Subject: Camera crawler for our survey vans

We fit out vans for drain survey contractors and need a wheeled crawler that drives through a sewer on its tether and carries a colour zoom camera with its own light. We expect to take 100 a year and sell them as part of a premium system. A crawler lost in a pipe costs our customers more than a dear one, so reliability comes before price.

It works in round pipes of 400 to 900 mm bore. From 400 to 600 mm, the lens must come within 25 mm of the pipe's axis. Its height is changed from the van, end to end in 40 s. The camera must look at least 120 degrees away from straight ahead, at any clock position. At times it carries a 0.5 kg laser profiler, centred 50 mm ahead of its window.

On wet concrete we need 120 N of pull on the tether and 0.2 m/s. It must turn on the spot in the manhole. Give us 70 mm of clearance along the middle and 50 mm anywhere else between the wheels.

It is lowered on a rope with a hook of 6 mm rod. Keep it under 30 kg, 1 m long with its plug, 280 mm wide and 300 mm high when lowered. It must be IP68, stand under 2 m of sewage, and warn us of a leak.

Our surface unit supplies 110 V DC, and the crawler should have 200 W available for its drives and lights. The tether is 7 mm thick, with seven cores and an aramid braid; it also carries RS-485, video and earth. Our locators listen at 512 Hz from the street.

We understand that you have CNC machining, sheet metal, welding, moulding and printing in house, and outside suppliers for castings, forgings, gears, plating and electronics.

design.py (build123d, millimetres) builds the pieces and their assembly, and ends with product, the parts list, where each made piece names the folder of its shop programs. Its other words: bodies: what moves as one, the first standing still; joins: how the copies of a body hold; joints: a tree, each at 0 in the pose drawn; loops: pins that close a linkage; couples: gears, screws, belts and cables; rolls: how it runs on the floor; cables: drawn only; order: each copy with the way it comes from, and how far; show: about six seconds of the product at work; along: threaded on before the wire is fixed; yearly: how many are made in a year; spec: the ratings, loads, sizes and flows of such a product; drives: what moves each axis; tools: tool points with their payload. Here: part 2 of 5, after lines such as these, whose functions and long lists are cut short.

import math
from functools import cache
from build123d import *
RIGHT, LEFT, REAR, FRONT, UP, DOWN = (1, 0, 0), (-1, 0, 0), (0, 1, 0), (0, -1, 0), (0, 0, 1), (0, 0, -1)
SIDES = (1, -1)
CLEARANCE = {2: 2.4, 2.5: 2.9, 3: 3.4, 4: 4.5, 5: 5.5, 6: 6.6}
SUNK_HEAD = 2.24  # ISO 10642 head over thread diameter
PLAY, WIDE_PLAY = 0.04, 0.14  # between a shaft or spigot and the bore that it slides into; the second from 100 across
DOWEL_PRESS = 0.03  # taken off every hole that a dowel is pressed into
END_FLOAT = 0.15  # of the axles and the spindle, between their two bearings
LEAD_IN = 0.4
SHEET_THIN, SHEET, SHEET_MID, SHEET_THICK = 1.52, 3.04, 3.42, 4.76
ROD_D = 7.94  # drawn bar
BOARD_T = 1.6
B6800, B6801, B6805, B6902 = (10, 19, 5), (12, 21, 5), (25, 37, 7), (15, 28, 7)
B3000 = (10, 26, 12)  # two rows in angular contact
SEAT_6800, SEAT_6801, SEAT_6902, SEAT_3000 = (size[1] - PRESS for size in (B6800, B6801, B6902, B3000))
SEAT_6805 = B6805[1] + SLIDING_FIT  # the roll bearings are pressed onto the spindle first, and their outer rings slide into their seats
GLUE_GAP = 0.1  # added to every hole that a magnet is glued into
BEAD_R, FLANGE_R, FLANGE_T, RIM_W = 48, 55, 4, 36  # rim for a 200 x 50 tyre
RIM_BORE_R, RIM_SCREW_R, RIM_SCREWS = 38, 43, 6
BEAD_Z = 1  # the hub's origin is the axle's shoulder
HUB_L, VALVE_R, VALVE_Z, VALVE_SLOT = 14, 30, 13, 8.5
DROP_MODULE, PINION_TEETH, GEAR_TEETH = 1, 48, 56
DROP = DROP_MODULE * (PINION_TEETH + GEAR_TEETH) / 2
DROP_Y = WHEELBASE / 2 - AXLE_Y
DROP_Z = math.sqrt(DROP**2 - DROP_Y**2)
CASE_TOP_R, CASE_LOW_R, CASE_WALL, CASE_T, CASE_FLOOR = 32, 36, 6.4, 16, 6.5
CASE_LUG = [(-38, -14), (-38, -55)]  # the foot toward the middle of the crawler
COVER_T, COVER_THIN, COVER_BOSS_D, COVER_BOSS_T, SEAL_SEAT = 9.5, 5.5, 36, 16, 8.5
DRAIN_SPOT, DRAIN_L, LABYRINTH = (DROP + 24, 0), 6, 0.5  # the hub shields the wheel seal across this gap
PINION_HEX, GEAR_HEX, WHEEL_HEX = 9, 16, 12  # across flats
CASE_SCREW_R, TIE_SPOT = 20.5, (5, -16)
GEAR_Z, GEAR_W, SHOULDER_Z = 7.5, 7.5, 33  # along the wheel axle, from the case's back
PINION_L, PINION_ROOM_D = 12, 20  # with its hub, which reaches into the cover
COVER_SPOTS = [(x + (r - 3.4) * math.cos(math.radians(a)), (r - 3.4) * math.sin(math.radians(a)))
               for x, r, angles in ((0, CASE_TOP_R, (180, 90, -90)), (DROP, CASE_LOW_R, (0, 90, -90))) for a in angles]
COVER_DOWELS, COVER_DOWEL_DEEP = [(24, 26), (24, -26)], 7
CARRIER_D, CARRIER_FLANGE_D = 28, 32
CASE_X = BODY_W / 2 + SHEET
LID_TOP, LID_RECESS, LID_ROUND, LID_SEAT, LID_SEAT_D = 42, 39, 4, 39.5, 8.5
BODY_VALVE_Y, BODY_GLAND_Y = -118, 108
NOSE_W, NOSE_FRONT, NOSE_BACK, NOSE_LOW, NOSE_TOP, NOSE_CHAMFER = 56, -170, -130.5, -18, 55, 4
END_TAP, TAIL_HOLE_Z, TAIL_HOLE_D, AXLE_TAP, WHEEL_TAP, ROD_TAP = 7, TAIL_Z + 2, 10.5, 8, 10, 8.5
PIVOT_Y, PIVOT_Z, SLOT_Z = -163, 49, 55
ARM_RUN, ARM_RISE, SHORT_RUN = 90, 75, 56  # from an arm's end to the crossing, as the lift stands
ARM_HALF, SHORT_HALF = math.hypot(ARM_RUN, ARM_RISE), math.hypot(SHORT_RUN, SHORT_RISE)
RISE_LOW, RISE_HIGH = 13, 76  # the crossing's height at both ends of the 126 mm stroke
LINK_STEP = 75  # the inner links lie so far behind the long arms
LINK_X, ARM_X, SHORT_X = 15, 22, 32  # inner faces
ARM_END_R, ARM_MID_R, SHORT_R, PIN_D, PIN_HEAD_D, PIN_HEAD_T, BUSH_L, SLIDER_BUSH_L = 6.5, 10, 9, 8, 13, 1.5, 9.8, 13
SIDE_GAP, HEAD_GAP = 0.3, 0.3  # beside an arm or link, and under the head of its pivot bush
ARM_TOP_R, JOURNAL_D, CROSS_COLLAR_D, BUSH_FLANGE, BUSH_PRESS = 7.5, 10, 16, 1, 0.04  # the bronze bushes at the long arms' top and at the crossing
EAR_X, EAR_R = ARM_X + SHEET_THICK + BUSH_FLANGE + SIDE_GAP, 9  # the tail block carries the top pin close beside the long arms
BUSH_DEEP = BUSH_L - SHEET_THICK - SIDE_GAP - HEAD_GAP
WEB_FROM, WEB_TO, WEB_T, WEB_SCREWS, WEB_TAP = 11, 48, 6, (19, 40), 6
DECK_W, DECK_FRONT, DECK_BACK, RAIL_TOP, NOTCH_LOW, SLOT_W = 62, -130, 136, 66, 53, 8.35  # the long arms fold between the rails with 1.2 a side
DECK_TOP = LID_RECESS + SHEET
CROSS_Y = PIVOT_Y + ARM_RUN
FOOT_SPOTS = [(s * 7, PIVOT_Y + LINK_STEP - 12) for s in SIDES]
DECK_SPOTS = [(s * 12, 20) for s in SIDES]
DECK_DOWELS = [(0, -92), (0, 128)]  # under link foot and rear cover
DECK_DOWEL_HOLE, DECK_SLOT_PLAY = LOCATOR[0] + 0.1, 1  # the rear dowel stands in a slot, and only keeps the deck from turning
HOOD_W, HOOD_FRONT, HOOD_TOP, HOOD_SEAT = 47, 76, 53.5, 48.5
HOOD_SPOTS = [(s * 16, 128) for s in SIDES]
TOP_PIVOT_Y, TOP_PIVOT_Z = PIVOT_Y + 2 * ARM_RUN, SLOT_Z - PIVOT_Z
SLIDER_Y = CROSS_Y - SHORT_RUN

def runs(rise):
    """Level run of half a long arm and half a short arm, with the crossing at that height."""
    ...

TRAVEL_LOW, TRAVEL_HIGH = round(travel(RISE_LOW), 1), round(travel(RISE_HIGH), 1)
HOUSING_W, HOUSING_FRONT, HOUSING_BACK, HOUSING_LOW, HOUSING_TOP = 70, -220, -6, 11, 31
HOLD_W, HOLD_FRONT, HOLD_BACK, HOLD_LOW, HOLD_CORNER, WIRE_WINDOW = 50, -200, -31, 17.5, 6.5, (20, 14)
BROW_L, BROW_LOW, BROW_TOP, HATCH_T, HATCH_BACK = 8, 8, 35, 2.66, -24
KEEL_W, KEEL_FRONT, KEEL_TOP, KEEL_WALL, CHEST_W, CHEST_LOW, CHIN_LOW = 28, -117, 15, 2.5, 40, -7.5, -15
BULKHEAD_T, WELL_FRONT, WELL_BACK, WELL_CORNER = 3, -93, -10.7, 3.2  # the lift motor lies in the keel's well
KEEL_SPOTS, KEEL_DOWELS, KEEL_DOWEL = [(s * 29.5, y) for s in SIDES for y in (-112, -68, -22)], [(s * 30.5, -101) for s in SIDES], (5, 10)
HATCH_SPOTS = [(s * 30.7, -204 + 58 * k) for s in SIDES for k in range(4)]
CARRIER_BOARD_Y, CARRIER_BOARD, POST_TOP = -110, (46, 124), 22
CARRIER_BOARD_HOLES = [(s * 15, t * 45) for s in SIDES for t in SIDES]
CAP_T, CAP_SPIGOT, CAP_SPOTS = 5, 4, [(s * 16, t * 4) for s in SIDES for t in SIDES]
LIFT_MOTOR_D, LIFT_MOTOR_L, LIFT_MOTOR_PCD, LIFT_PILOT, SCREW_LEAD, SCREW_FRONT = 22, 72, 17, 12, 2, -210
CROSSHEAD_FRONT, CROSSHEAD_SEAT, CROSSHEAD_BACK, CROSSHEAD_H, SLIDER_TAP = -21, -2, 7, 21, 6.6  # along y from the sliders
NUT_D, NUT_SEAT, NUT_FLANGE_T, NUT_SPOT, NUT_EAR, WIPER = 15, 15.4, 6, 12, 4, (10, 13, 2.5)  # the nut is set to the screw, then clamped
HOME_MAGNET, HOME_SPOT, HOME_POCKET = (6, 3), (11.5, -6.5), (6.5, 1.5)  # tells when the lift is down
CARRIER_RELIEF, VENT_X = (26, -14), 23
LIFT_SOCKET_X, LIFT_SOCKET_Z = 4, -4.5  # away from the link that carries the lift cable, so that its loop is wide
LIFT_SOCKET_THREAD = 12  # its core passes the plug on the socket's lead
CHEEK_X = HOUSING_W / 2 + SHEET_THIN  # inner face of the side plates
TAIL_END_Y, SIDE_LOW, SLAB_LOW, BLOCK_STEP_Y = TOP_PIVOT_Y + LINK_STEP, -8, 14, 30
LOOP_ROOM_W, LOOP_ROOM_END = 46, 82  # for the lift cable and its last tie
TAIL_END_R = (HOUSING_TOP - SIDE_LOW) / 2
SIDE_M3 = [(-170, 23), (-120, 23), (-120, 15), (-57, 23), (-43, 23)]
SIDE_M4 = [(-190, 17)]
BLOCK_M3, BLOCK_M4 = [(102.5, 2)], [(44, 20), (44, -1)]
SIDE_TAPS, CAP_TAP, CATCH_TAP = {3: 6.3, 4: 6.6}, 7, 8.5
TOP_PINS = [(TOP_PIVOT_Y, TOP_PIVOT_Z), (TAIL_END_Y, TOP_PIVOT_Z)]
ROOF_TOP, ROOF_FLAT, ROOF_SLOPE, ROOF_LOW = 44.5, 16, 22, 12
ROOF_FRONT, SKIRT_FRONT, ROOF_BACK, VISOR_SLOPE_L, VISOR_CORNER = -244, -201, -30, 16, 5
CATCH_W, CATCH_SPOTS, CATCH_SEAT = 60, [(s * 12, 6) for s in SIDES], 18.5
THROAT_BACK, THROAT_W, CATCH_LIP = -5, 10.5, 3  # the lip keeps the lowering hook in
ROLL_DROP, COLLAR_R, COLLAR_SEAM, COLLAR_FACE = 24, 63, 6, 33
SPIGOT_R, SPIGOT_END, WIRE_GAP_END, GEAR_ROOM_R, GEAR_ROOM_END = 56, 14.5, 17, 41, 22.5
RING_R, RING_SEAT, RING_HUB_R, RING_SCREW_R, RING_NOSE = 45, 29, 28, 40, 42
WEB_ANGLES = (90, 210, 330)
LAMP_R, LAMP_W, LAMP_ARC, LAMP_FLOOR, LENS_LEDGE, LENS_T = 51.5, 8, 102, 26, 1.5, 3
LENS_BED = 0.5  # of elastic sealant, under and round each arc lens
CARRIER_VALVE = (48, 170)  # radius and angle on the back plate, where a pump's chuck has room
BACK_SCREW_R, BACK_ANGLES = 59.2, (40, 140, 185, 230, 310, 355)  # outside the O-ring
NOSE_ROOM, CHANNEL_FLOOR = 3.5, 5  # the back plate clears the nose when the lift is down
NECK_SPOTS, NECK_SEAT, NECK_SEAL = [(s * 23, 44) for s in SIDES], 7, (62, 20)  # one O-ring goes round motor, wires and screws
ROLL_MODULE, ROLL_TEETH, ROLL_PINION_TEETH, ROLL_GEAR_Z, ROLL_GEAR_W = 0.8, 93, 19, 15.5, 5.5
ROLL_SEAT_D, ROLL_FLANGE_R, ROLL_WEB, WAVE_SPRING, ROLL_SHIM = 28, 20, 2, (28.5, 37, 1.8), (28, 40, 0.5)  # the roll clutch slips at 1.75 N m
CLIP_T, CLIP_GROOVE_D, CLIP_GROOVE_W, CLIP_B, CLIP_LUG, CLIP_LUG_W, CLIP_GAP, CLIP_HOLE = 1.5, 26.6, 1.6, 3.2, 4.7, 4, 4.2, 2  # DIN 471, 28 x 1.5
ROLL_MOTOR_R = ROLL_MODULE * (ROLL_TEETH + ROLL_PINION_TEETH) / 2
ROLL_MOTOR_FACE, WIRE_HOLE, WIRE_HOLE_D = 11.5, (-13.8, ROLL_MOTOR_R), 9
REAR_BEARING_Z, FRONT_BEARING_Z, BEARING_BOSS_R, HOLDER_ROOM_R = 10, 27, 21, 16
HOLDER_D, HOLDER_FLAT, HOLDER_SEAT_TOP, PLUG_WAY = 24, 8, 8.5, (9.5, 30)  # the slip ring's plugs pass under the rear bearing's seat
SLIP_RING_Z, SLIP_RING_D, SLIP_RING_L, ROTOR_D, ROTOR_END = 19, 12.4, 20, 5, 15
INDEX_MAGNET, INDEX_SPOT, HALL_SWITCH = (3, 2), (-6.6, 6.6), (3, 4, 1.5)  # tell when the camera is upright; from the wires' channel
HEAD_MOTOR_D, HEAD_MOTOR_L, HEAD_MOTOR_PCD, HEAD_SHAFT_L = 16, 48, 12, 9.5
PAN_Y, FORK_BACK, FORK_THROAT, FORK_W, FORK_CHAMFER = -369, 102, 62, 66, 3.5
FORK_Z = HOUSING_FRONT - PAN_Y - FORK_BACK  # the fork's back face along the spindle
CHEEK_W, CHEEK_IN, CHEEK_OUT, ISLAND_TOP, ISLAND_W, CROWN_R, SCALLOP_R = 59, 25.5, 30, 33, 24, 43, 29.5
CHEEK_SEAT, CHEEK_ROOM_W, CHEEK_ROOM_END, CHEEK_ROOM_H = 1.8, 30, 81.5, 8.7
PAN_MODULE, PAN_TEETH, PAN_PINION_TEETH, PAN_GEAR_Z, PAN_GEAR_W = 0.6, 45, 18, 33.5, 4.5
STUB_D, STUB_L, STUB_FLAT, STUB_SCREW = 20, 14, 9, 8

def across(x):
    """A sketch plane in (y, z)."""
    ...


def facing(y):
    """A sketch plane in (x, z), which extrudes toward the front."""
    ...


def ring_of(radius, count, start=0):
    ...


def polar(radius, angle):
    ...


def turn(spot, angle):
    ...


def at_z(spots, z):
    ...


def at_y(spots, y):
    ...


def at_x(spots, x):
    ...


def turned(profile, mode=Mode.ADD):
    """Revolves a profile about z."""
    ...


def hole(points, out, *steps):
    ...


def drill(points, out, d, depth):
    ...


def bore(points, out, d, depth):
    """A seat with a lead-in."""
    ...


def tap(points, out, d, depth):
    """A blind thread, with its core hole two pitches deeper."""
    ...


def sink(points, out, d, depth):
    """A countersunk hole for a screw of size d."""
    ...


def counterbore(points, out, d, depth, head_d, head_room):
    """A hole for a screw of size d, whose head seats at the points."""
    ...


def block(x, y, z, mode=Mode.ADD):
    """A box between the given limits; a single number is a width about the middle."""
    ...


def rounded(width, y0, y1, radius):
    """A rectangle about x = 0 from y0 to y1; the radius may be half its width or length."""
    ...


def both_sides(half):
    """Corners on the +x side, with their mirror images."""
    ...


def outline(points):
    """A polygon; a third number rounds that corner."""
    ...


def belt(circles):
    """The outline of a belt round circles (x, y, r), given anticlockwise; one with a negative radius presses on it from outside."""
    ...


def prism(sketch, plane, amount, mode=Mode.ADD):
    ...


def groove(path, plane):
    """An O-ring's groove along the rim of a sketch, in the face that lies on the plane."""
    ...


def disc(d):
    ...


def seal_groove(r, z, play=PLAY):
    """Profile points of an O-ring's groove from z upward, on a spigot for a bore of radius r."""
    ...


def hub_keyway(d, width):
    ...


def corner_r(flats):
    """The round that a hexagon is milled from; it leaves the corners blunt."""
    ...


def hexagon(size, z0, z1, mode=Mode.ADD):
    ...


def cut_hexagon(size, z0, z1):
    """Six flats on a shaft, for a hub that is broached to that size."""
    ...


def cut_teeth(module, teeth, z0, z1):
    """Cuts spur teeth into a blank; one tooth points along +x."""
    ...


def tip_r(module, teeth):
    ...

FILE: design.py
# ---------------------------------------------------------------- drop gear cases and wheels; z outward from the case's back
def drop_angle(hand):
    return math.degrees(math.atan2(-DROP_Z, hand * DROP_Y))


def make_drop_case():
    """For the left rear and the right front wheel."""
    wheel, angle = (DROP_Y, -DROP_Z), drop_angle(1)
    with BuildPart() as case:
        prism(belt([(0, 0, CASE_TOP_R), *[(x + 2, y, 2) for x, y in CASE_LUG], (*wheel, CASE_LOW_R)]), Plane.XY, CASE_T)
        with BuildSketch(Plane.XY.offset(CASE_FLOOR)):
            Circle(CASE_TOP_R - CASE_WALL)
            with Locations(wheel):
                Circle(CASE_LOW_R - CASE_WALL)
            with Locations((wheel[0] / 2, wheel[1] / 2)):
                Rectangle(DROP, 28, rotation=angle)
        extrude(amount=CASE_T, mode=Mode.SUBTRACT)
        bore([(0, 0, CASE_FLOOR)], UP, CARRIER_D, CASE_FLOOR)
        bore([(*wheel, CASE_FLOOR)], UP, SEAT_6801, B6801[2])
        drill([(*wheel, CASE_FLOOR)], UP, 17, B6801[2] + 0.4)
        sink(at_z(ring_of(CASE_SCREW_R, 4, 45) + [(wheel[0] + TIE_SPOT[0], wheel[1] + TIE_SPOT[1])], CASE_FLOOR), UP, 4, CASE_FLOOR)
        tap(at_z([turn(p, angle) for p in COVER_SPOTS], CASE_T), UP, 2.5, 7.5)
        drill(at_z([turn(p, angle) for p in COVER_DOWELS], CASE_T), UP, 3 - DOWEL_PRESS, COVER_DOWEL_DEEP)
    return case.part


def make_mirrored_drop_case():
    with BuildPart() as case:
        add(make_drop_case())
        mirror(about=Plane.YZ, mode=Mode.REPLACE)
    return case.part


WHEEL_SEAL, COVER_SCREWS = (15, 26, 7), at_z(COVER_SPOTS[:3], COVER_THIN) + at_z(COVER_SPOTS[3:], COVER_T)


def make_drop_cover():
    """Along x from the drive axle to the wheel axle; closed with gasket compound, and leak-tested, filled with fluid grease and drained by its plug."""
    with BuildPart() as cover:
        prism(belt([(0, 0, CASE_TOP_R), (DROP, 0, CASE_LOW_R)]), Plane.XY, COVER_THIN)  # thin where the tyre is widest
        prism(belt([(0, 0, 8.5), (DROP, 0, CASE_LOW_R)]), Plane.XY.offset(COVER_THIN), COVER_T - COVER_THIN)
        with BuildSketch():
            with Locations((DROP, 0)):
                Circle(COVER_BOSS_D / 2)
        extrude(amount=COVER_BOSS_T)
        bore([(DROP, 0, 0)], DOWN, SEAT_6902, B6902[2])
        bore([(DROP, 0, COVER_BOSS_T)], UP, WHEEL_SEAL[1], COVER_BOSS_T - SEAL_SEAT)
        drill([(DROP, 0, 0)], DOWN, 23, COVER_BOSS_T)
        hole([(0, 0, 0)], DOWN, (PINION_ROOM_D, 0), (PINION_ROOM_D, 4), (14, 4), (14, 7.3))
        sink(COVER_SCREWS, UP, 2.5, COVER_T)
        drill(at_z(COVER_DOWELS, 0), DOWN, 3.1, 3.5)
        drill([(*DRAIN_SPOT, COVER_T)], UP, 5, COVER_T)
    return cover.part


DROP_PINION = [(PINION_HEX / 2, 0, 0.3), (tip_r(DROP_MODULE, PINION_TEETH), 0), (tip_r(DROP_MODULE, PINION_TEETH), GEAR_W), (9, GEAR_W),
               (9, PINION_L, LEAD_IN), (PINION_HEX / 2, PINION_L, 0.3)]
DROP_GEAR = [(GEAR_HEX / 2, 0, LEAD_IN), (tip_r(DROP_MODULE, GEAR_TEETH), 0), (tip_r(DROP_MODULE, GEAR_TEETH), GEAR_W), (10.5, GEAR_W),
             (10.5, CASE_T - GEAR_Z), (GEAR_HEX / 2, CASE_T - GEAR_Z, 0.3)]


def make_drop_pinion():
    with BuildPart() as gear:
        turned(DROP_PINION)
        hexagon(PINION_HEX, 0, PINION_L, Mode.SUBTRACT)
        cut_teeth(DROP_MODULE, PINION_TEETH, 0, GEAR_W)
    return gear.part


def make_drop_gear():
    with BuildPart() as gear:
        turned(DROP_GEAR)
        hexagon(GEAR_HEX, 0, CASE_T, Mode.SUBTRACT)
        cut_teeth(DROP_MODULE, GEAR_TEETH, 0, GEAR_W)
    return gear.part


WHEEL_AXLE_END = SHOULDER_Z + HUB_L - 0.2
GEAR_HEX_END = CASE_T - 0.2
WHEEL_AXLE = [  # hardened and ground under the seal
    (0, 1.8), (6, 1.8, LEAD_IN), (6, CASE_FLOOR + END_FLOAT), (7.25, CASE_FLOOR + END_FLOAT), (7.25, CASE_FLOOR + 0.4), (10, CASE_FLOOR + 0.4), (10, GEAR_Z),
    (corner_r(GEAR_HEX), GEAR_Z), (corner_r(GEAR_HEX), GEAR_HEX_END, 0.8), (WHEEL_SEAL[0] / 2, GEAR_HEX_END), (WHEEL_SEAL[0] / 2, SHOULDER_Z, LEAD_IN),
    (corner_r(WHEEL_HEX), SHOULDER_Z), (corner_r(WHEEL_HEX), WHEEL_AXLE_END, 1), (0, WHEEL_AXLE_END)]


def make_wheel_axle():
    with BuildPart() as axle:
        turned(WHEEL_AXLE)
        tap([(0, 0, WHEEL_AXLE_END)], UP, 5, WHEEL_TAP)
        cut_hexagon(GEAR_HEX, GEAR_Z, GEAR_HEX_END)
        cut_hexagon(WHEEL_HEX, SHOULDER_Z, WHEEL_AXLE_END)
    return axle.part


TIE_ROD = [(0, -CASE_X), (ROD_D / 2, -CASE_X, LEAD_IN), (ROD_D / 2, CASE_X, LEAD_IN), (0, CASE_X)]


def tapped_rod(profile, half):
    with BuildPart() as rod:
        turned(profile)
        for s in SIDES:
            tap([(0, 0, s * half)], (0, 0, s), 4, ROD_TAP)
    return rod.part


def make_tie_rod():
    return tapped_rod(TIE_ROD, CASE_X)


HUB = [(WHEEL_HEX / 2, 0, 0.3), (COVER_BOSS_D / 2 + LABYRINTH, 0), (COVER_BOSS_D / 2 + LABYRINTH, BEAD_Z - FLANGE_T), (FLANGE_R, BEAD_Z - FLANGE_T, 1.5), (FLANGE_R, BEAD_Z, 1),
       (RIM_BORE_R - 0.05, BEAD_Z), (RIM_BORE_R - 0.05, 5, 0.5), (13, 5), (13, HUB_L, 1), (WHEEL_HEX / 2, HUB_L, 0.3)]
RIM_END = BEAD_Z + RIM_W + FLANGE_T
RIM = [(RIM_BORE_R, BEAD_Z, 0.5), (BEAD_R, BEAD_Z, 0.5), (BEAD_R, BEAD_Z + RIM_W), (FLANGE_R, BEAD_Z + RIM_W, 1), (FLANGE_R, RIM_END, 1.5), (47.5, RIM_END, 1),
       (47, RIM_END - 3), (45, RIM_END - 4), (41.5, RIM_END - 15), (RIM_BORE_R + 1, 8), (RIM_BORE_R, 7)]
RIM_SPOTS = ring_of(RIM_SCREW_R, RIM_SCREWS, 30)


def make_hub():
    with BuildPart() as hub:
        turned(HUB)
        hexagon(WHEEL_HEX, 0, HUB_L, Mode.SUBTRACT)
        sink(at_z(RIM_SPOTS, BEAD_Z - FLANGE_T), DOWN, 4, FLANGE_T)
    return hub.part


def make_rim():
    with BuildPart() as rim:
        turned(RIM)
        block((RIM_BORE_R - 2, FLANGE_R), VALVE_SLOT, (0, VALVE_Z + VALVE_SLOT / 2), Mode.SUBTRACT)
        tap(at_z(RIM_SPOTS, BEAD_Z), DOWN, 4, 9)
    return rim.part


# ---------------------------------------------------------------- lift
RAIL_SLOT = (CROSS_Y + SHORT_RUN - TRAVEL_HIGH, CROSS_Y + SHORT_RUN - TRAVEL_LOW)
BEND_TOP = LID_RECESS + 2 * SHEET


def rail_outline():
    """A rail of the deck above its bend, in (y, z); the notch takes the crossing pin when the lift is down."""
    notch = PIVOT_Y + runs(RISE_LOW)[0]
    with BuildSketch() as rail:
        add(outline([(DECK_FRONT, BEND_TOP), (DECK_BACK, BEND_TOP), (DECK_BACK, HOOD_TOP, 4), (72, HOOD_TOP, 10), (46, RAIL_TOP, 10), (notch + 13, RAIL_TOP, 3),
                     (notch + 8, NOTCH_LOW, 4), (notch - 8, NOTCH_LOW, 4), (notch - 14, RAIL_TOP, 3), (-114, RAIL_TOP, 10), (-152, 50, 1.5), (-152, BEND_TOP + 1, 1.5), (DECK_FRONT, BEND_TOP + 1)]))
        with Locations((sum(RAIL_SLOT) / 2, SLOT_Z)):
            SlotCenterToCenter(RAIL_SLOT[1] - RAIL_SLOT[0] + 1, SLOT_W, mode=Mode.SUBTRACT)
        with Locations((PIVOT_Y + LINK_STEP, 56)):
            Circle(3, mode=Mode.SUBTRACT)
        with Locations((-140, 51)):
            Circle(1.75, mode=Mode.SUBTRACT)
    return rail.sketch


DECK_HOLES = [(p, CLEARANCE[4]) for p in FOOT_SPOTS + DECK_SPOTS + HOOD_SPOTS] + [((0, BODY_VALVE_Y), 14)] + [(DECK_DOWELS[0], DECK_DOWEL_HOLE)]


def dowel_slot():
    y, reach = DECK_DOWELS[1][1], DECK_DOWEL_HOLE / 2 + DECK_SLOT_PLAY
    return rounded(DECK_DOWEL_HOLE, y - reach, y + reach, DECK_DOWEL_HOLE / 2)


def gland_room():
    """In deck and rear cover, round the elbow gland and the relief valve."""
    return rounded(30, HOOD_FRONT + 8, BODY_GLAND_Y + 12, 7)


def make_deck():
    with BuildPart() as deck:
        with BuildSketch(facing(DECK_BACK)):
            with Locations((0, BEND_TOP + 10)):
                RectangleRounded(DECK_W, 2 * (BEND_TOP + 10 - LID_RECESS), 2 * SHEET)
                RectangleRounded(DECK_W - 2 * SHEET, 2 * (BEND_TOP + 10 - DECK_TOP), SHEET, mode=Mode.SUBTRACT)
        extrude(amount=DECK_BACK - DECK_FRONT)
        split(bisect_by=Plane.XY.offset(BEND_TOP), keep=Keep.BOTTOM)
        for s in SIDES:
            prism(rail_outline(), across(s * DECK_W / 2), -s * SHEET)
        for spot, d in DECK_HOLES:
            drill([(*spot, DECK_TOP)], UP, d, SHEET)
        for opening in (gland_room(), dowel_slot()):
            prism(opening, Plane.XY.offset(LID_RECESS), SHEET, Mode.SUBTRACT)
    return deck.part


def make_rear_cover():
    with BuildPart() as hood:
        prism(rounded(HOOD_W, HOOD_FRONT, DECK_BACK, 5), Plane.XY.offset(DECK_TOP), HOOD_TOP - DECK_TOP)
        chamfer(hood.edges().group_by(Axis.Z)[-1], 2.5)
        prism(gland_room(), Plane.XY.offset(HOOD_TOP - 2), -HOOD_TOP, Mode.SUBTRACT)
        prism(rounded(HOOD_W - 11, HOOD_FRONT + 5.5, HOOD_SPOTS[0][1] - 5.5, 3.5), Plane.XY.offset(HOOD_TOP), -0.5, Mode.SUBTRACT)
        block(8, (HOOD_FRONT, HOOD_FRONT + 9), (DECK_TOP, DECK_TOP + 7), Mode.SUBTRACT)
        counterbore(at_z(HOOD_SPOTS, HOOD_SEAT), UP, 4, HOOD_SEAT - DECK_TOP, 8, 5)
    return hood.part


FOOT_TOP, FOOT_SEAT = PIVOT_Z + ARM_END_R, 50.5


def make_link_foot():
    y, half = PIVOT_Y + LINK_STEP, LINK_X - SIDE_GAP
    with BuildPart() as foot:
        block(2 * half, (FOOT_SPOTS[0][1] - 6, y + ARM_END_R), (DECK_TOP, FOOT_TOP))
        chamfer(foot.edges().filter_by(Axis.X).group_by(Axis.Z)[-1].sort_by(Axis.Y)[-1], 2)
        counterbore(at_z(FOOT_SPOTS, FOOT_SEAT), UP, 4, FOOT_SEAT - DECK_TOP, 8, 6)
        drill([(half, y, PIVOT_Z)], RIGHT, 4, 2 * half)
        for s in SIDES:
            bore([(s * half, y, PIVOT_Z)], (s, 0, 0), PIN_D, BUSH_DEEP)
    return foot.part


ARM_HOLES = (PIN_D, PIN_D, JOURNAL_D)  # from the foot up
SHORT_ARM_HOLES = (PIN_D, JOURNAL_D, CLEARANCE[4])  # from the top down


def make_long_arm():
    with BuildPart() as arm:
        prism(belt([(0, 0, ARM_END_R), (ARM_HALF, 0, ARM_MID_R), (2 * ARM_HALF, 0, ARM_END_R), (ARM_HALF, 0, ARM_MID_R)]), Plane.XY, SHEET_THICK)
        prism(Pos(2 * ARM_HALF, 0) * disc(2 * ARM_TOP_R), Plane.XY, SHEET_THICK)  # the eye for the bush
        for k, d in enumerate(ARM_HOLES):
            drill([(k * ARM_HALF, 0, SHEET_THICK)], UP, d, SHEET_THICK)
    return arm.part


def make_short_arm():
    with BuildPart() as arm:
        with BuildSketch():
            SlotCenterToCenter(2 * SHORT_HALF, 2 * SHORT_R)
        extrude(amount=SHEET_MID)
        for k, d in enumerate(SHORT_ARM_HOLES, -1):
            drill([(k * SHORT_HALF, 0, SHEET_MID)], UP, d, SHEET_MID)
    return arm.part


def make_inner_link():
    with BuildPart() as link:
        with BuildSketch():
            with Locations((ARM_HALF, 0)):
                SlotCenterToCenter(2 * ARM_HALF, 2 * ARM_END_R)
            with Locations((2 * ARM_HALF - LINK_STEP, 15.5)):  # clears the long arms' top pin when the lift is down
                Circle(12, mode=Mode.SUBTRACT)
        extrude(amount=SHEET_THICK)
        drill([(2 * k * ARM_HALF, 0, SHEET_THICK) for k in range(2)], UP, PIN_D, SHEET_THICK)
        for z, out in ((0, DOWN), (SHEET_THICK, UP)):
            sink([(x, -WEB_T / 2, z) for x in WEB_SCREWS], out, 2.5, SHEET_THICK)
    return link.part


def make_link_web():
    with BuildPart() as web:
        block((WEB_FROM, WEB_TO), (-WEB_T, 0), 2 * LINK_X)
        for s in SIDES:
            tap([(x, -WEB_T / 2, s * LINK_X) for x in WEB_SCREWS], (0, 0, s), 2.5, WEB_TAP)
    return web.part


def headed_pin(length, bore_r, head_d=PIN_HEAD_D):
    """A pin under a flat head; z = 0 lies under the head."""
    return [(bore_r, -length), ((PIN_D - PLAY) / 2, -length, 0.3), ((PIN_D - PLAY) / 2, 0), (head_d / 2, 0), (head_d / 2, PIN_HEAD_T, LEAD_IN), (bore_r, PIN_HEAD_T)]


ARM_OUT, CROSS_END_X, SLIDE_HEAD_X = ARM_X + SHEET_THICK, SHORT_X + SHEET_MID + 0.13, DECK_W / 2 - SHEET - 0.9
BUSH_SINK = [(SUNK_HEAD * 2, PIN_HEAD_T), (CLEARANCE[4] / 2, PIN_HEAD_T - SUNK_HEAD * 2 + CLEARANCE[4] / 2)]
PIVOT_BUSH, SLIDER_BUSH = (headed_pin(length, CLEARANCE[4] / 2, d)[:-1] + BUSH_SINK for length, d in ((BUSH_L, 11), (SLIDER_BUSH_L, PIN_HEAD_D)))
CROSS_PIN_L = CROSS_END_X - ARM_X - 0.25  # short of the spacer's end, so that the screw clamps that to the long arm
CROSS_PIN = headed_pin(CROSS_PIN_L, 2)  # tapped M4
SLIDE_PIN = headed_pin(SHORT_X - SLIDE_HEAD_X, 2)  # tapped M4
COLLAR_L, SPACER_L = SHORT_X - ARM_OUT - 0.07, CROSS_END_X - ARM_OUT
CROSS_SPACER = [  # its collar takes the pin's tilt, and the short arm turns on its journal
    (PIN_D / 2, 0), (CROSS_COLLAR_D / 2, 0), (CROSS_COLLAR_D / 2, COLLAR_L, 0.3), ((JOURNAL_D - PLAY) / 2, COLLAR_L), ((JOURNAL_D - PLAY) / 2, SPACER_L, 0.2), (PIN_D / 2, SPACER_L)]
ARM_BUSH = [  # pressed into the long arm's top end, which closes its bore to a running fit on the top pin
    (PIN_D / 2, 0.1 - SHEET_THICK), ((JOURNAL_D + BUSH_PRESS) / 2, 0.1 - SHEET_THICK, 0.3), ((JOURNAL_D + BUSH_PRESS) / 2, 0), (PIN_HEAD_D / 2, 0), (PIN_HEAD_D / 2, BUSH_FLANGE),
    (PIN_D / 2, BUSH_FLANGE)]
TOP_PIN = [(0, -CHEEK_X), (ROD_D / 2, -CHEEK_X, LEAD_IN), (ROD_D / 2, CHEEK_X, LEAD_IN), (0, CHEEK_X)]


def plain(profile):
    with BuildPart() as piece:
        turned(profile)
    return piece.part


def make_pivot_bush():
    return plain(PIVOT_BUSH)


def make_slider_bush():
    return plain(SLIDER_BUSH)


def make_cross_pin():
    return plain(CROSS_PIN)


def make_slide_pin():
    return plain(SLIDE_PIN)


def make_cross_spacer():
    return plain(CROSS_SPACER)


def make_arm_bush():
    return plain(ARM_BUSH)


def make_top_pin():
    """Of hardened steel: it carries the long arms, and with them the hanging crawler."""
    return tapped_rod(TOP_PIN, CHEEK_X)


def make_link_pin():
    """Of bronze: the inner links turn on it, and only keep the carrier level."""
    return tapped_rod(TOP_PIN, CHEEK_X)


SLIDER_HEAD_X, NUT_SPOTS = CHEEK_X + SHEET + SIDE_GAP, [(s * NUT_SPOT, 0) for s in SIDES]

def make_crosshead():
    """The hanging crawler presses it onto the nut's flange. Its ends reach back past the screw cap."""
    end = SHORT_X - 0.1
    with BuildPart() as head:
        quarter = [(end, 6), (19.5, 6, 5), (16, CROSSHEAD_H / 2)]
        half = [(x, -z, *r) for x, z, *r in quarter[::-1]] + quarter
        prism(outline(both_sides(half)), facing(CROSSHEAD_BACK), CROSSHEAD_BACK - CROSSHEAD_FRONT)
        block(2 * (NUT_SPOT + NUT_EAR + SIDE_GAP), (CROSSHEAD_SEAT, CROSSHEAD_BACK), CROSSHEAD_H, Mode.SUBTRACT)
        block(CHEST_W + 1, (CROSSHEAD_SEAT + NUT_FLANGE_T, CROSSHEAD_BACK), CROSSHEAD_H, Mode.SUBTRACT)
        bore([(0, CROSSHEAD_SEAT, 0)], REAR, NUT_SEAT, CROSSHEAD_SEAT - CROSSHEAD_FRONT)
        drill(at_y(NUT_SPOTS, CROSSHEAD_FRONT), FRONT, CLEARANCE[4], CROSSHEAD_SEAT - CROSSHEAD_FRONT)
        drill([(*HOME_SPOT, CROSSHEAD_H / 2)], UP, HOME_MAGNET[0] + GLUE_GAP, HOME_MAGNET[1])
        for s in SIDES:
            bore([(s * end, 0, 0)], (s, 0, 0), PIN_D, end - SLIDER_HEAD_X + SLIDER_BUSH_L)
            tap([(s * (SLIDER_HEAD_X - SLIDER_BUSH_L), 0, 0)], (s, 0, 0), 4, SLIDER_TAP)
    return head.part


# ---------------------------------------------------------------- carrier
THRUST_Y, ROLL_MOTOR_ROOM = KEEL_FRONT + CAP_SPIGOT, HEAD_MOTOR_L - ROLL_MOTOR_FACE + 1
HOME_SWITCH = (HOME_SPOT[0], SLIDER_Y + TRAVEL_LOW + HOME_SPOT[1])


def hatch_seal_path():
    return rounded(HOLD_W + 4, HOLD_FRONT - 2, HOLD_BACK + 2, HOLD_CORNER + 2)


def make_housing():
    neck = lambda spots: [(x, HOUSING_FRONT, y - ROLL_DROP) for x, y in spots]
    with BuildPart() as housing:
        block(HOUSING_W, (HOUSING_FRONT, HOUSING_BACK), (HOUSING_LOW, HOUSING_TOP))
        block(HOUSING_W - 2, (HOUSING_FRONT, HOUSING_FRONT + BROW_L), (BROW_LOW, BROW_TOP))
        block(HOUSING_W, (KEEL_FRONT - SIDE_GAP, HOUSING_BACK), (HOUSING_LOW, KEEL_TOP), Mode.SUBTRACT)  # the keel's seat
        narrow, screw_y = HOLD_W / 2 - 2, SIDE_M4[0][0]  # the walls are thicker at the front screws
        hold = [(x, y, HOLD_CORNER) for x, y in ((narrow, HOLD_FRONT), (narrow, screw_y + 6), (HOLD_W / 2, screw_y + 12), (HOLD_W / 2, HOLD_BACK))]
        prism(outline(both_sides(hold)), Plane.XY.offset(HOLD_LOW), HOUSING_TOP, Mode.SUBTRACT)
        posts = [(x, CARRIER_BOARD_Y + y) for x, y in CARRIER_BOARD_HOLES]
        with BuildSketch(Plane.XY.offset(HOLD_LOW)):
            with Locations(*posts):
                Circle(3)
        extrude(amount=POST_TOP - HOLD_LOW)
        prism(rounded(WIRE_WINDOW[0], HOLD_BACK - WIRE_WINDOW[1], HOLD_BACK, HOLD_CORNER), Plane.XY.offset(KEEL_TOP), HOLD_LOW - KEEL_TOP, Mode.SUBTRACT)
        drill([(*HOME_SWITCH, HOLD_LOW)], UP, *HOME_POCKET)
        tap([(*CARRIER_RELIEF, HOUSING_TOP)], UP, 5, 7.5)
        drill([(VENT_X, CARRIER_RELIEF[1], KEEL_TOP)], DOWN, 3.2, 9)  # leads the keel's air to the relief valve
        groove(hatch_seal_path(), Plane.XY.offset(HOUSING_TOP))
        tap(at_z(HATCH_SPOTS, HOUSING_TOP), UP, 2.5, 6.2)
        tap(at_z(posts, POST_TOP), UP, 2.5, 5.2)
        tap(at_z(KEEL_SPOTS, KEEL_TOP), DOWN, 3, 7)
        drill(at_z(KEEL_DOWELS, KEEL_TOP), DOWN, KEEL_DOWEL[0] - DOWEL_PRESS, HOUSING_LOW + KEEL_DOWEL[1] + 1 - KEEL_TOP)
        for s in SIDES:
            tap(at_x(SIDE_M3, s * HOUSING_W / 2), (s, 0, 0), 3, SIDE_TAPS[3])
            tap(at_x(SIDE_M4, s * HOUSING_W / 2), (s, 0, 0), 4, SIDE_TAPS[4])
        drill(neck([(0, ROLL_MOTOR_R)]), FRONT, HEAD_MOTOR_D + 0.5, ROLL_MOTOR_ROOM)
        drill(neck([WIRE_HOLE]), FRONT, WIRE_HOLE_D, HOLD_FRONT - HOUSING_FRONT + 3)
        tap(neck(NECK_SPOTS), FRONT, 4, 10)
    return housing.part


def make_hatch():
    with BuildPart() as hatch:
        prism(rounded(HOUSING_W - 0.2, HOUSING_FRONT + BROW_L + SIDE_GAP, HATCH_BACK, 2), Plane.XY.offset(HOUSING_TOP), HATCH_T)
        sink(at_z(HATCH_SPOTS, HOUSING_TOP + HATCH_T), UP, 2.5, HATCH_T)
    return hatch.part


LIFT_MOTOR_SPOTS, NUT_ROOM_D, VENT_DEEP = ring_of(LIFT_MOTOR_PCD / 2, 4, 45), 24, 1.5


def keel_seal_path():
    return rounded(52, KEEL_FRONT + 8, WELL_BACK + 2, 4)


def make_keel():
    """The lift's drive: the motor's pilot and the screw's bearing seat are bored in line, and two dowels pass the thrust to the housing."""
    with BuildPart() as keel:
        block(HOUSING_W, (KEEL_FRONT, HOUSING_BACK), (HOUSING_LOW, KEEL_TOP))
        block(KEEL_W, (KEEL_FRONT, HOUSING_BACK), (-KEEL_W / 2, HOUSING_LOW))
        block(KEEL_W, (KEEL_FRONT, THRUST_Y + B3000[2]), (CHIN_LOW, 0))
        half = [(CHEST_W / 2, KEEL_FRONT), (CHEST_W / 2, WELL_FRONT - 2), (KEEL_W / 2, WELL_FRONT - 2, 5), (KEEL_W / 2, WELL_FRONT + 8)]
        prism(outline(both_sides(half)), Plane.XY.offset(CHEST_LOW), HOUSING_LOW - CHEST_LOW)
        well = KEEL_W / 2 - KEEL_WALL
        with BuildSketch(Plane.XY.offset(-well)):
            add(rounded(2 * well, WELL_FRONT, WELL_BACK, WELL_CORNER))
            with Locations(*[(s * (well - 2.5), WELL_FRONT + 2.5) for s in SIDES]):  # relieved, so that the motor's face seats
                Circle(WELL_CORNER)
        extrude(amount=well + KEEL_TOP, mode=Mode.SUBTRACT)
        prism(Pos(VENT_X / 2, CARRIER_RELIEF[1]) * rounded(VENT_X + 2, -2, 2, 2), Plane.XY.offset(KEEL_TOP), -VENT_DEEP, Mode.SUBTRACT)
        groove(keel_seal_path(), Plane.XY.offset(KEEL_TOP))
        sink(at_z(KEEL_SPOTS, HOUSING_LOW), DOWN, 3, KEEL_TOP - HOUSING_LOW)
        drill(at_z(KEEL_DOWELS, KEEL_TOP), UP, KEEL_DOWEL[0] + DOWEL_PRESS, KEEL_TOP - HOUSING_LOW)
        bore([(0, KEEL_FRONT, 0)], FRONT, SEAT_3000, CAP_SPIGOT + B3000[2])
        drill([(0, KEEL_FRONT, 0)], FRONT, NUT_ROOM_D, WELL_FRONT - BULKHEAD_T - KEEL_FRONT)
        drill([(0, WELL_FRONT, 0)], REAR, LIFT_PILOT, BULKHEAD_T)
        sink(at_y(LIFT_MOTOR_SPOTS, WELL_FRONT - BULKHEAD_T), FRONT, 2, BULKHEAD_T)
        tap(at_y(CAP_SPOTS, KEEL_FRONT), FRONT, 3, CAP_TAP)
        drill([(LIFT_SOCKET_X, HOUSING_BACK, LIFT_SOCKET_Z)], REAR, LIFT_SOCKET_THREAD, HOUSING_BACK - WELL_BACK + 1)
    return keel.part


SCREW_SEAL, CAP_GROOVE_Z = (12, 19, 7), -3.05
SCREW_CAP = [  # z forward from the keel's face
    (10.5, -CAP_SPIGOT), ((B3000[1] - PLAY) / 2, -CAP_SPIGOT, 0.3), *seal_groove(B3000[1] / 2, CAP_GROOVE_Z), ((B3000[1] - PLAY) / 2, 0), (21, 0), (21, CAP_T),
    (SCREW_SEAL[1] / 2, CAP_T, 0.3), (SCREW_SEAL[1] / 2, CAP_T - SCREW_SEAL[2]), (7, CAP_T - SCREW_SEAL[2]), (7, 0.5 - CAP_SPIGOT), (10.5, 0.5 - CAP_SPIGOT)]


def make_screw_cap():
    with BuildPart() as cap:
        turned(SCREW_CAP)
        quarter = [(CHEST_W / 2, 8.3, 3.5), (B3000[1] / 2, HOUSING_LOW - SIDE_GAP)]
        flange = outline(both_sides([(x, -y, *r) for x, y, *r in quarter[::-1]] + quarter))
        prism(disc(2 * CHEST_W) - flange, Plane.XY, CAP_T, Mode.SUBTRACT)
        sink(at_z(CAP_SPOTS, CAP_T), UP, 3, CAP_T)
    return cap.part


def carrier_plate_outline():
    """In (y, z), with the slot of the upper slider."""
    slot, end = (SLIDER_Y + TRAVEL_LOW, SLIDER_Y + TRAVEL_HIGH), (TAIL_END_Y, SIDE_LOW + TAIL_END_R)
    with BuildSketch() as plate:
        add(outline([(HOUSING_FRONT, HOUSING_TOP), (HOUSING_FRONT, -9.5, 3), (slot[1] + 8, -9.5, 6), (slot[1] + 14, 0, 3), (0, 0, 20), (14, SIDE_LOW, 20),
                     (end[0], SIDE_LOW), (end[0], HOUSING_TOP)]))
        with Locations(end):
            Circle(TAIL_END_R)
        with Locations((sum(slot) / 2 - 4, 0)):
            SlotCenterToCenter(slot[1] - slot[0] + 9, SLOT_W, mode=Mode.SUBTRACT)
    return plate.sketch


def carrier_plate(side):
    """The outer face lies on z = 0 and looks along side * z."""
    with BuildPart() as plate:
        prism(carrier_plate_outline(), Plane.XY, -side * SHEET)
        sink(at_z(SIDE_M3 + BLOCK_M3, 0), (0, 0, side), 3, SHEET)
        sink(at_z(SIDE_M4 + BLOCK_M4 + TOP_PINS, 0), (0, 0, side), 4, SHEET)
    return plate.part


def make_left_carrier_plate():
    return carrier_plate(1)


def make_right_carrier_plate():
    return carrier_plate(-1)


ROOF_SLOPE_L = (CHEEK_X - ROOF_FLAT) / math.cos(math.radians(ROOF_SLOPE))  # outside, from corner to corner


def roof_section(slope_length=None):
    """The bent sheet in (x, z): with its skirts, or ending on the slopes."""
    t, way = SHEET_THIN, Vector(polar(1, -ROOF_SLOPE))
    ridge, inward = Vector(ROOF_FLAT, ROOF_TOP), Vector(polar(t, -90 - ROOF_SLOPE))
    edge = ridge + way * (slope_length or ROOF_SLOPE_L)
    inner_ridge = (ROOF_FLAT - t * math.tan(math.radians(ROOF_SLOPE / 2)), ROOF_TOP - t, t)
    if slope_length:
        half = [(ridge.X, ridge.Y, 2 * t), (edge.X, edge.Y), (edge.X + inward.X, edge.Y + inward.Y), inner_ridge]
    else:
        inner_edge = (CHEEK_X - t, edge.Y - t * math.tan(math.radians(45 - ROOF_SLOPE / 2)), t)
        half = [(ridge.X, ridge.Y, 2 * t), (edge.X, edge.Y, 2 * t), (CHEEK_X, ROOF_LOW), (CHEEK_X - t, ROOF_LOW), inner_edge, inner_ridge]
    return outline(both_sides(half))


SKIRT_SLOTS = [(y, z, CLEARANCE[d] + 0.3) for d, spots in ((3, SIDE_M3), (4, SIDE_M4)) for y, z in spots]  # open below: the cover lifts off once the screws are slack


def make_top_cover():
    with BuildPart() as roof:
        prism(roof_section(VISOR_SLOPE_L), facing(SKIRT_FRONT), SKIRT_FRONT - ROOF_FRONT)
        corners = roof.edges().group_by(Axis.Y)[0].sort_by(Axis.X)
        fillet([corners[0], corners[-1]], VISOR_CORNER)
        prism(roof_section(), facing(ROOF_BACK), ROOF_BACK - SKIRT_FRONT)
        for y, z, width in SKIRT_SLOTS:
            prism(Pos(y, 0) * rounded(width, 0, z + width / 2, width / 2), across(-CHEEK_X), 2 * CHEEK_X, Mode.SUBTRACT)
    return roof.part


def make_tail_block():
    """Its ears carry the top pin, and its front face passes the long arms' pull to the housing."""
    link_room, ear_y, ear_z = 2 * (LINK_X + SHEET_THICK + SIDE_GAP), TOP_PIVOT_Y - EAR_R, TOP_PIVOT_Z - EAR_R
    with BuildPart() as tail:
        with BuildSketch(across(-CHEEK_X)):
            add(outline([(HOUSING_BACK, HOUSING_TOP), (HOUSING_BACK, SLAB_LOW), (ear_y, SLAB_LOW), (ear_y, ear_z), (BLOCK_STEP_Y, ear_z), (BLOCK_STEP_Y, SIDE_LOW), (TAIL_END_Y, SIDE_LOW),
                         (TAIL_END_Y, HOUSING_TOP)]))
            with Locations((TAIL_END_Y, SIDE_LOW + TAIL_END_R)):
                Circle(TAIL_END_R)
        extrude(amount=2 * CHEEK_X)
        for width, back in ((2 * EAR_X, BLOCK_STEP_Y), (LOOP_ROOM_W, LOOP_ROOM_END), (link_room, TAIL_END_Y + 12)):
            prism(rounded(width, HOUSING_BACK, back, 5), Plane.XY.offset(SLAB_LOW), SIDE_LOW - SLAB_LOW, Mode.SUBTRACT)
        prism(Pos(-15, 0) * rounded(5.5, 34, TAIL_END_Y + TAIL_END_R, 2.75), Plane.XY.offset(HOUSING_TOP), -2, Mode.SUBTRACT)
        drill(at_x(TOP_PINS, CHEEK_X), RIGHT, PIN_D, 2 * CHEEK_X)
        for s in SIDES:
            tap(at_x(BLOCK_M3, s * CHEEK_X), (s, 0, 0), 3, 8)
            tap(at_x(BLOCK_M4, s * CHEEK_X), (s, 0, 0), 4, 8)
        counterbore(at_z(CATCH_SPOTS, CATCH_SEAT), DOWN, 4, HOUSING_TOP - CATCH_SEAT, 8, CATCH_SEAT - SLAB_LOW)
    return tail.part


def make_catch():
    with BuildPart() as catch:
        prism(outline([(32, HOUSING_TOP), (32, HOUSING_TOP + 0.5), (5, 51.5, 6), (-15, 51.5, 4), (-22, 46, 1), (-21, ROOF_TOP), (THROAT_BACK, ROOF_TOP), (THROAT_BACK, HOUSING_TOP)]), across(-CATCH_W / 2), CATCH_W)
        prism(Pos(THROAT_BACK - THROAT_W / 2, 0) * rounded(THROAT_W, 0, ROOF_TOP + CATCH_LIP, THROAT_W / 2), across(-CATCH_W / 2), CATCH_W, Mode.SUBTRACT)
        tap(at_z(CATCH_SPOTS, HOUSING_TOP), DOWN, 4, CATCH_TAP)
    return catch.part


# ---------------------------------------------------------------- light ring and roll axis
BOSS_END, HOLDER_TOP, BACK_GROOVE_Z, RING_GROOVE_Z = REAR_BEARING_Z + B6805[2], REAR_BEARING_Z - 0.6, 9, 25
BACK_PLATE = [
    (0, 0), (COLLAR_R, 0, 1), (COLLAR_R, COLLAR_SEAM), (SPIGOT_R - WIDE_PLAY / 2, COLLAR_SEAM), *seal_groove(SPIGOT_R, BACK_GROOVE_Z, WIDE_PLAY), (SPIGOT_R - WIDE_PLAY / 2, SPIGOT_END, 0.5),
    (BEARING_BOSS_R, SPIGOT_END), (BEARING_BOSS_R, BOSS_END, 0.3), (SEAT_6805 / 2, BOSS_END, LEAD_IN), (SEAT_6805 / 2, REAR_BEARING_Z), (HOLDER_ROOM_R, REAR_BEARING_Z),
    (HOLDER_ROOM_R, HOLDER_SEAT_TOP), (0, HOLDER_SEAT_TOP)]
HEAD_MOTOR_SPOTS, BACK_SPOTS = [(s * HEAD_MOTOR_PCD / 2, 0) for s in SIDES], [polar(BACK_SCREW_R, a) for a in BACK_ANGLES]
WIRE_ANGLE = math.degrees(math.atan2(WIRE_HOLE[1], WIRE_HOLE[0]))


def neck_seal_path():
    return rounded(NECK_SEAL[0], -NECK_SEAL[1] / 2, NECK_SEAL[1] / 2, NECK_SEAL[1] / 2)


def holder_outline(grow=0):
    """Round, with one flat that keeps it from turning."""
    with BuildSketch() as sketch:
        Circle(HOLDER_D / 2 + grow)
        split(bisect_by=Plane.XZ.offset(HOLDER_FLAT + grow), keep=Keep.BOTTOM)
        fillet(sketch.vertices().group_by(Axis.Y)[0], 3.3 + grow)
    return sketch.sketch


def make_back_plate():
    with BuildPart() as plate:
        turned(BACK_PLATE)
        prism(rounded(NOSE_W + 2, -2 * COLLAR_R, 18, 7), Plane.XY, NOSE_ROOM, Mode.SUBTRACT)
        for room in (holder_outline(0.2), rounded(PLUG_WAY[0], 0, PLUG_WAY[1], PLUG_WAY[0] / 2), rounded(7, 0, math.hypot(*WIRE_HOLE) + 2, 3.5)):  # the holder's seat and the wires' way
            prism(Rot(0, 0, WIRE_ANGLE - 90) * room, Plane.XY.offset(CHANNEL_FLOOR), SPIGOT_END, Mode.SUBTRACT)
        drill([(*WIRE_HOLE, 0)], DOWN, WIRE_HOLE_D, SPIGOT_END)
        drill([(*polar(*CARRIER_VALVE), 0)], DOWN, 5, SPIGOT_END)
        drill([(0, ROLL_MOTOR_R, 0)], DOWN, HEAD_MOTOR_D + 0.2, ROLL_MOTOR_FACE)
        groove(neck_seal_path(), Plane(origin=(0, ROLL_MOTOR_R, 0), x_dir=RIGHT, z_dir=DOWN))
        drill([(0, ROLL_MOTOR_R, SPIGOT_END)], UP, 6.1, SPIGOT_END)
        sink([(x, ROLL_MOTOR_R, SPIGOT_END) for x, _ in HEAD_MOTOR_SPOTS], UP, 2, SPIGOT_END - ROLL_MOTOR_FACE)
        counterbore(at_z(NECK_SPOTS, NECK_SEAT), UP, 4, NECK_SEAT, 7.5, SPIGOT_END - NECK_SEAT)
        sink(at_z(BACK_SPOTS, 0), DOWN, 2.5, COLLAR_SEAM)
    return plate.part


def make_slip_ring_holder():
    """It keeps the rotor still, and leads its wires under the turning spindle into the back plate's channel, which lies along y.
    They go in through the slit, on the bench; it then goes in with the spindle."""
    top, (x, y), (length, width, height) = HOLDER_TOP, INDEX_SPOT, HALL_SWITCH
    with BuildPart() as holder:
        turned([(3.5, CHANNEL_FLOOR), (HOLDER_D / 2, CHANNEL_FLOOR, 0.5), (HOLDER_D / 2, top), (4.5, top), (4.5, SLIP_RING_Z - 0.5, 0.5),
                (ROTOR_D / 2 + 0.1, SLIP_RING_Z - 0.5, 0.3), (ROTOR_D / 2 + 0.1, ROTOR_END), (2, ROTOR_END), (2, top + 2), (3.5, top - 2)])
        prism(holder_outline(), Plane.XY, SLIP_RING_Z, Mode.INTERSECT)
        block(4.6, (0, BEARING_BOSS_R), (CHANNEL_FLOOR, top - 1), Mode.SUBTRACT)
        block(1.2, (0, BEARING_BOSS_R), (CHANNEL_FLOOR, SLIP_RING_Z), Mode.SUBTRACT)
        sides = (y - width / 2 - 0.2, y + width / 2 + 0.2)
        block((-HOLDER_D / 2, 0), sides, (top - height, top), Mode.SUBTRACT)
        block((x + length / 2, 0), sides, (CHANNEL_FLOOR, top), Mode.SUBTRACT)
    return holder.part


COLLAR = [(SPIGOT_R, COLLAR_SEAM, 0.8), (COLLAR_R, COLLAR_SEAM), (COLLAR_R, COLLAR_FACE - 6.5), (COLLAR_R - 2, COLLAR_FACE - 2.5, 0, -5), (COLLAR_R - 3.2, COLLAR_FACE - 2.5),
          (COLLAR_R - 3.2, COLLAR_FACE, 1), (RING_R, COLLAR_FACE), (RING_R, RING_SEAT), (RING_HUB_R, RING_SEAT, 0.8), (RING_HUB_R, GEAR_ROOM_END),
          (GEAR_ROOM_R, GEAR_ROOM_END), (GEAR_ROOM_R, WIRE_GAP_END), (SPIGOT_R, WIRE_GAP_END)]
RING_SPOTS = [polar(RING_SCREW_R, a) for a in WEB_ANGLES]
LAMP_ANGLES = [a + 60 for a in WEB_ANGLES]


def curved_slot(radius, arc, width):
    """A curved slot about +x."""
    with BuildSketch() as slot:
        with BuildLine(mode=Mode.PRIVATE) as path:
            CenterArc((0, 0), radius, -arc / 2, arc)
        SlotArc(path.edge(), width)
    return slot.sketch


def lamp_arc(width):
    return curved_slot(LAMP_R, LAMP_ARC, width)


def make_collar():
    with BuildPart() as collar:
        turned(COLLAR)
        for a in LAMP_ANGLES:
            prism(Rot(0, 0, a) * lamp_arc(LAMP_W), Plane.XY.offset(COLLAR_FACE), LAMP_FLOOR - COLLAR_FACE, Mode.SUBTRACT)
            prism(Rot(0, 0, a) * lamp_arc(LAMP_W + 2 * LENS_LEDGE), Plane.XY.offset(COLLAR_FACE), -LENS_T - LENS_BED, Mode.SUBTRACT)
            drill([(*polar(LAMP_R, a), LAMP_FLOOR)], UP, 6.5, LAMP_FLOOR - WIRE_GAP_END)  # for the wires
        drill([(0, ROLL_MOTOR_R, WIRE_GAP_END)], DOWN, 19, GEAR_ROOM_END - WIRE_GAP_END)  # room for the pinion
        tap(at_z(BACK_SPOTS, COLLAR_SEAM), DOWN, 2.5, 5.5)
        tap(at_z(RING_SPOTS, RING_SEAT), UP, 3, 4.3)
    return collar.part


def make_arc_lens():
    with BuildPart() as lens:
        prism(lamp_arc(LAMP_W + 2 * (LENS_LEDGE - LENS_BED)), Plane.XY, LENS_T)
    return lens.part


def make_lens_bed():
    """It gives where the acrylic grows more than the collar."""
    with BuildPart() as bed:
        prism(lamp_arc(LAMP_W + 2 * LENS_LEDGE), Plane.XY.offset(-LENS_BED), LENS_BED + LENS_T)
        prism(lamp_arc(LAMP_W), Plane.XY, -LENS_BED, Mode.SUBTRACT)
        add(make_arc_lens(), mode=Mode.SUBTRACT)
    return bed.part


ARC_BOARD_W = LAMP_W - 0.4


def make_arc_board():
    with BuildPart() as board:
        prism(lamp_arc(ARC_BOARD_W), Plane.XY, BOARD_T)
    return board.part


ROLL_SEAL, RING_FACE = (25, 35, 7), COLLAR_FACE + 0.5
INNER_RING = [
    (23, GEAR_ROOM_END + 0.5), (RING_HUB_R - PLAY, GEAR_ROOM_END + 0.5, 0.5), *seal_groove(RING_HUB_R, RING_GROOVE_Z, 2 * PLAY), (RING_HUB_R - PLAY, RING_SEAT),
    (RING_R - 0.15, RING_SEAT), (RING_R - 0.15, RING_FACE, 0.8), (35, RING_FACE), (22, RING_FACE + 3), (22, RING_NOSE, 1), (ROLL_SEAL[1] / 2, RING_NOSE, LEAD_IN),
    (ROLL_SEAL[1] / 2, RING_NOSE - ROLL_SEAL[2]), (16, RING_NOSE - ROLL_SEAL[2]), (16, FRONT_BEARING_Z + B6805[2]), (SEAT_6805 / 2, FRONT_BEARING_Z + B6805[2]),
    (SEAT_6805 / 2, FRONT_BEARING_Z, LEAD_IN), (23, FRONT_BEARING_Z)]


def make_inner_ring():
    with BuildPart() as ring:
        turned(INNER_RING)
        sink(at_z(RING_SPOTS, RING_FACE), UP, 3, RING_FACE - RING_SEAT)
    return ring.part


SPRING_Z, STUB_GROOVE_Z = ROLL_GEAR_Z + ROLL_GEAR_W, FORK_Z + 2
FLANGE_Z, CLIP_Z = SPRING_Z - ROLL_WEB, SPRING_Z + WAVE_SPRING[2] + ROLL_SHIM[2]
CLIP_GROOVE = [(d / 2, CLIP_Z + CLIP_T - back) for d, back in ((ROLL_SEAT_D - PLAY, CLIP_GROOVE_W), (CLIP_GROOVE_D, CLIP_GROOVE_W), (CLIP_GROOVE_D, 0), (ROLL_SEAT_D - PLAY, 0))]
SPINDLE = [  # the wave spring presses the roll gear against its flange
    (6.25, REAR_BEARING_Z, LEAD_IN), (12.5, REAR_BEARING_Z, LEAD_IN), (12.5, BOSS_END + END_FLOAT), (14, BOSS_END + END_FLOAT), (14, BOSS_END + 0.5), (ROLL_FLANGE_R, BOSS_END + 0.5),
    (ROLL_FLANGE_R, FLANGE_Z), ((ROLL_SEAT_D - PLAY) / 2, FLANGE_Z), *CLIP_GROOVE, ((ROLL_SEAT_D - PLAY) / 2, FRONT_BEARING_Z, 0.3), (12.5, FRONT_BEARING_Z),
    (12.5, FORK_Z, LEAD_IN), ((STUB_D - PLAY) / 2, FORK_Z),
    *seal_groove(STUB_D / 2, STUB_GROOVE_Z), ((STUB_D - PLAY) / 2, FORK_Z + STUB_L - 0.5, 0.5), (6.25, FORK_Z + STUB_L - 0.5, LEAD_IN)]


def make_spindle():
    with BuildPart() as spindle:
        turned(SPINDLE)
        hub_keyway(12.5, 2)  # leads air past the slip ring, so that the carrier's sensor also guards the head
        drill([(*turn(INDEX_SPOT, WIRE_ANGLE - 90), REAR_BEARING_Z)], DOWN, INDEX_MAGNET[0] + GLUE_GAP, INDEX_MAGNET[1])
        for s in SIDES:
            block(STUB_D, (s * STUB_FLAT, s * STUB_D), (FORK_Z + STUB_SCREW - 2.6, FORK_Z + STUB_SCREW + 2.6), Mode.SUBTRACT)
    return spindle.part


def gear_blank(bore_r, module, teeth, width):
    return [(bore_r, 0), (tip_r(module, teeth), 0), (tip_r(module, teeth), width), (bore_r, width)]


HEAD_SHAFT_D, HEAD_SHAFT_FLAT = 3, 1  # the flat lies so far from the axis
ROLL_GEAR = [(ROLL_SEAT_D / 2, ROLL_GEAR_W - ROLL_WEB), (BEARING_BOSS_R + 1, ROLL_GEAR_W - ROLL_WEB), (BEARING_BOSS_R + 1, 0),
             *gear_blank(ROLL_SEAT_D / 2, ROLL_MODULE, ROLL_TEETH, ROLL_GEAR_W)[1:]]
ROLL_PINION = gear_blank(HEAD_SHAFT_FLAT, ROLL_MODULE, ROLL_PINION_TEETH, ROLL_GEAR_W)
PAN_PINION = gear_blank(HEAD_SHAFT_FLAT, PAN_MODULE, PAN_PINION_TEETH, PAN_GEAR_W)
PAN_IDLER = [(2.015, -0.4), (4, -0.4), (4, 0), *gear_blank(2.015, PAN_MODULE, PAN_TEETH, PAN_GEAR_W)[1:]]


def d_section(d, flat):
    with BuildSketch() as section:
        Circle(d / 2)
        split(bisect_by=Plane.YZ.offset(flat), keep=Keep.BOTTOM)
    return section.sketch


def make_roll_gear():
    with BuildPart() as gear:
        turned(ROLL_GEAR)
        cut_teeth(ROLL_MODULE, ROLL_TEETH, 0, ROLL_GEAR_W)
    return gear.part


def motor_pinion(profile, module, teeth, width):
    """The shaft's flat drives it, and retaining compound keeps it on."""
    with BuildPart() as gear:
        turned(profile)
        prism(d_section(HEAD_SHAFT_D + PLAY, HEAD_SHAFT_FLAT + PLAY / 2), Plane.XY, width, Mode.SUBTRACT)
        cut_teeth(module, teeth, 0, width)
    return gear.part


def make_roll_pinion():
    return motor_pinion(ROLL_PINION, ROLL_MODULE, ROLL_PINION_TEETH, ROLL_GEAR_W)


def make_pan_pinion():
    return motor_pinion(PAN_PINION, PAN_MODULE, PAN_PINION_TEETH, PAN_GEAR_W)


def make_pan_idler():
    with BuildPart() as gear:
        turned(PAN_IDLER)
        cut_teeth(PAN_MODULE, PAN_TEETH, 0, PAN_GEAR_W)
    return gear.part


# ---------------------------------------------------------------- fork and camera
PAN_BEARING_Z, IDLER_PIN_L = ISLAND_TOP - B6800[2], 10
IDLER_PIN_Z = CHEEK_OUT + CHEEK_ROOM_H - 0.2 - IDLER_PIN_L


def cheek_outline():
    return outline([(CHEEK_W / 2, FORK_BACK), (-CHEEK_W / 2, FORK_BACK), (-CHEEK_W / 2, 0), (CHEEK_W / 2, 0)]) + disc(CHEEK_W)


def cheek_room(grow=0):
    half = CHEEK_ROOM_W / 2 + grow
    return rounded(2 * half, -half, CHEEK_ROOM_END + half, half)
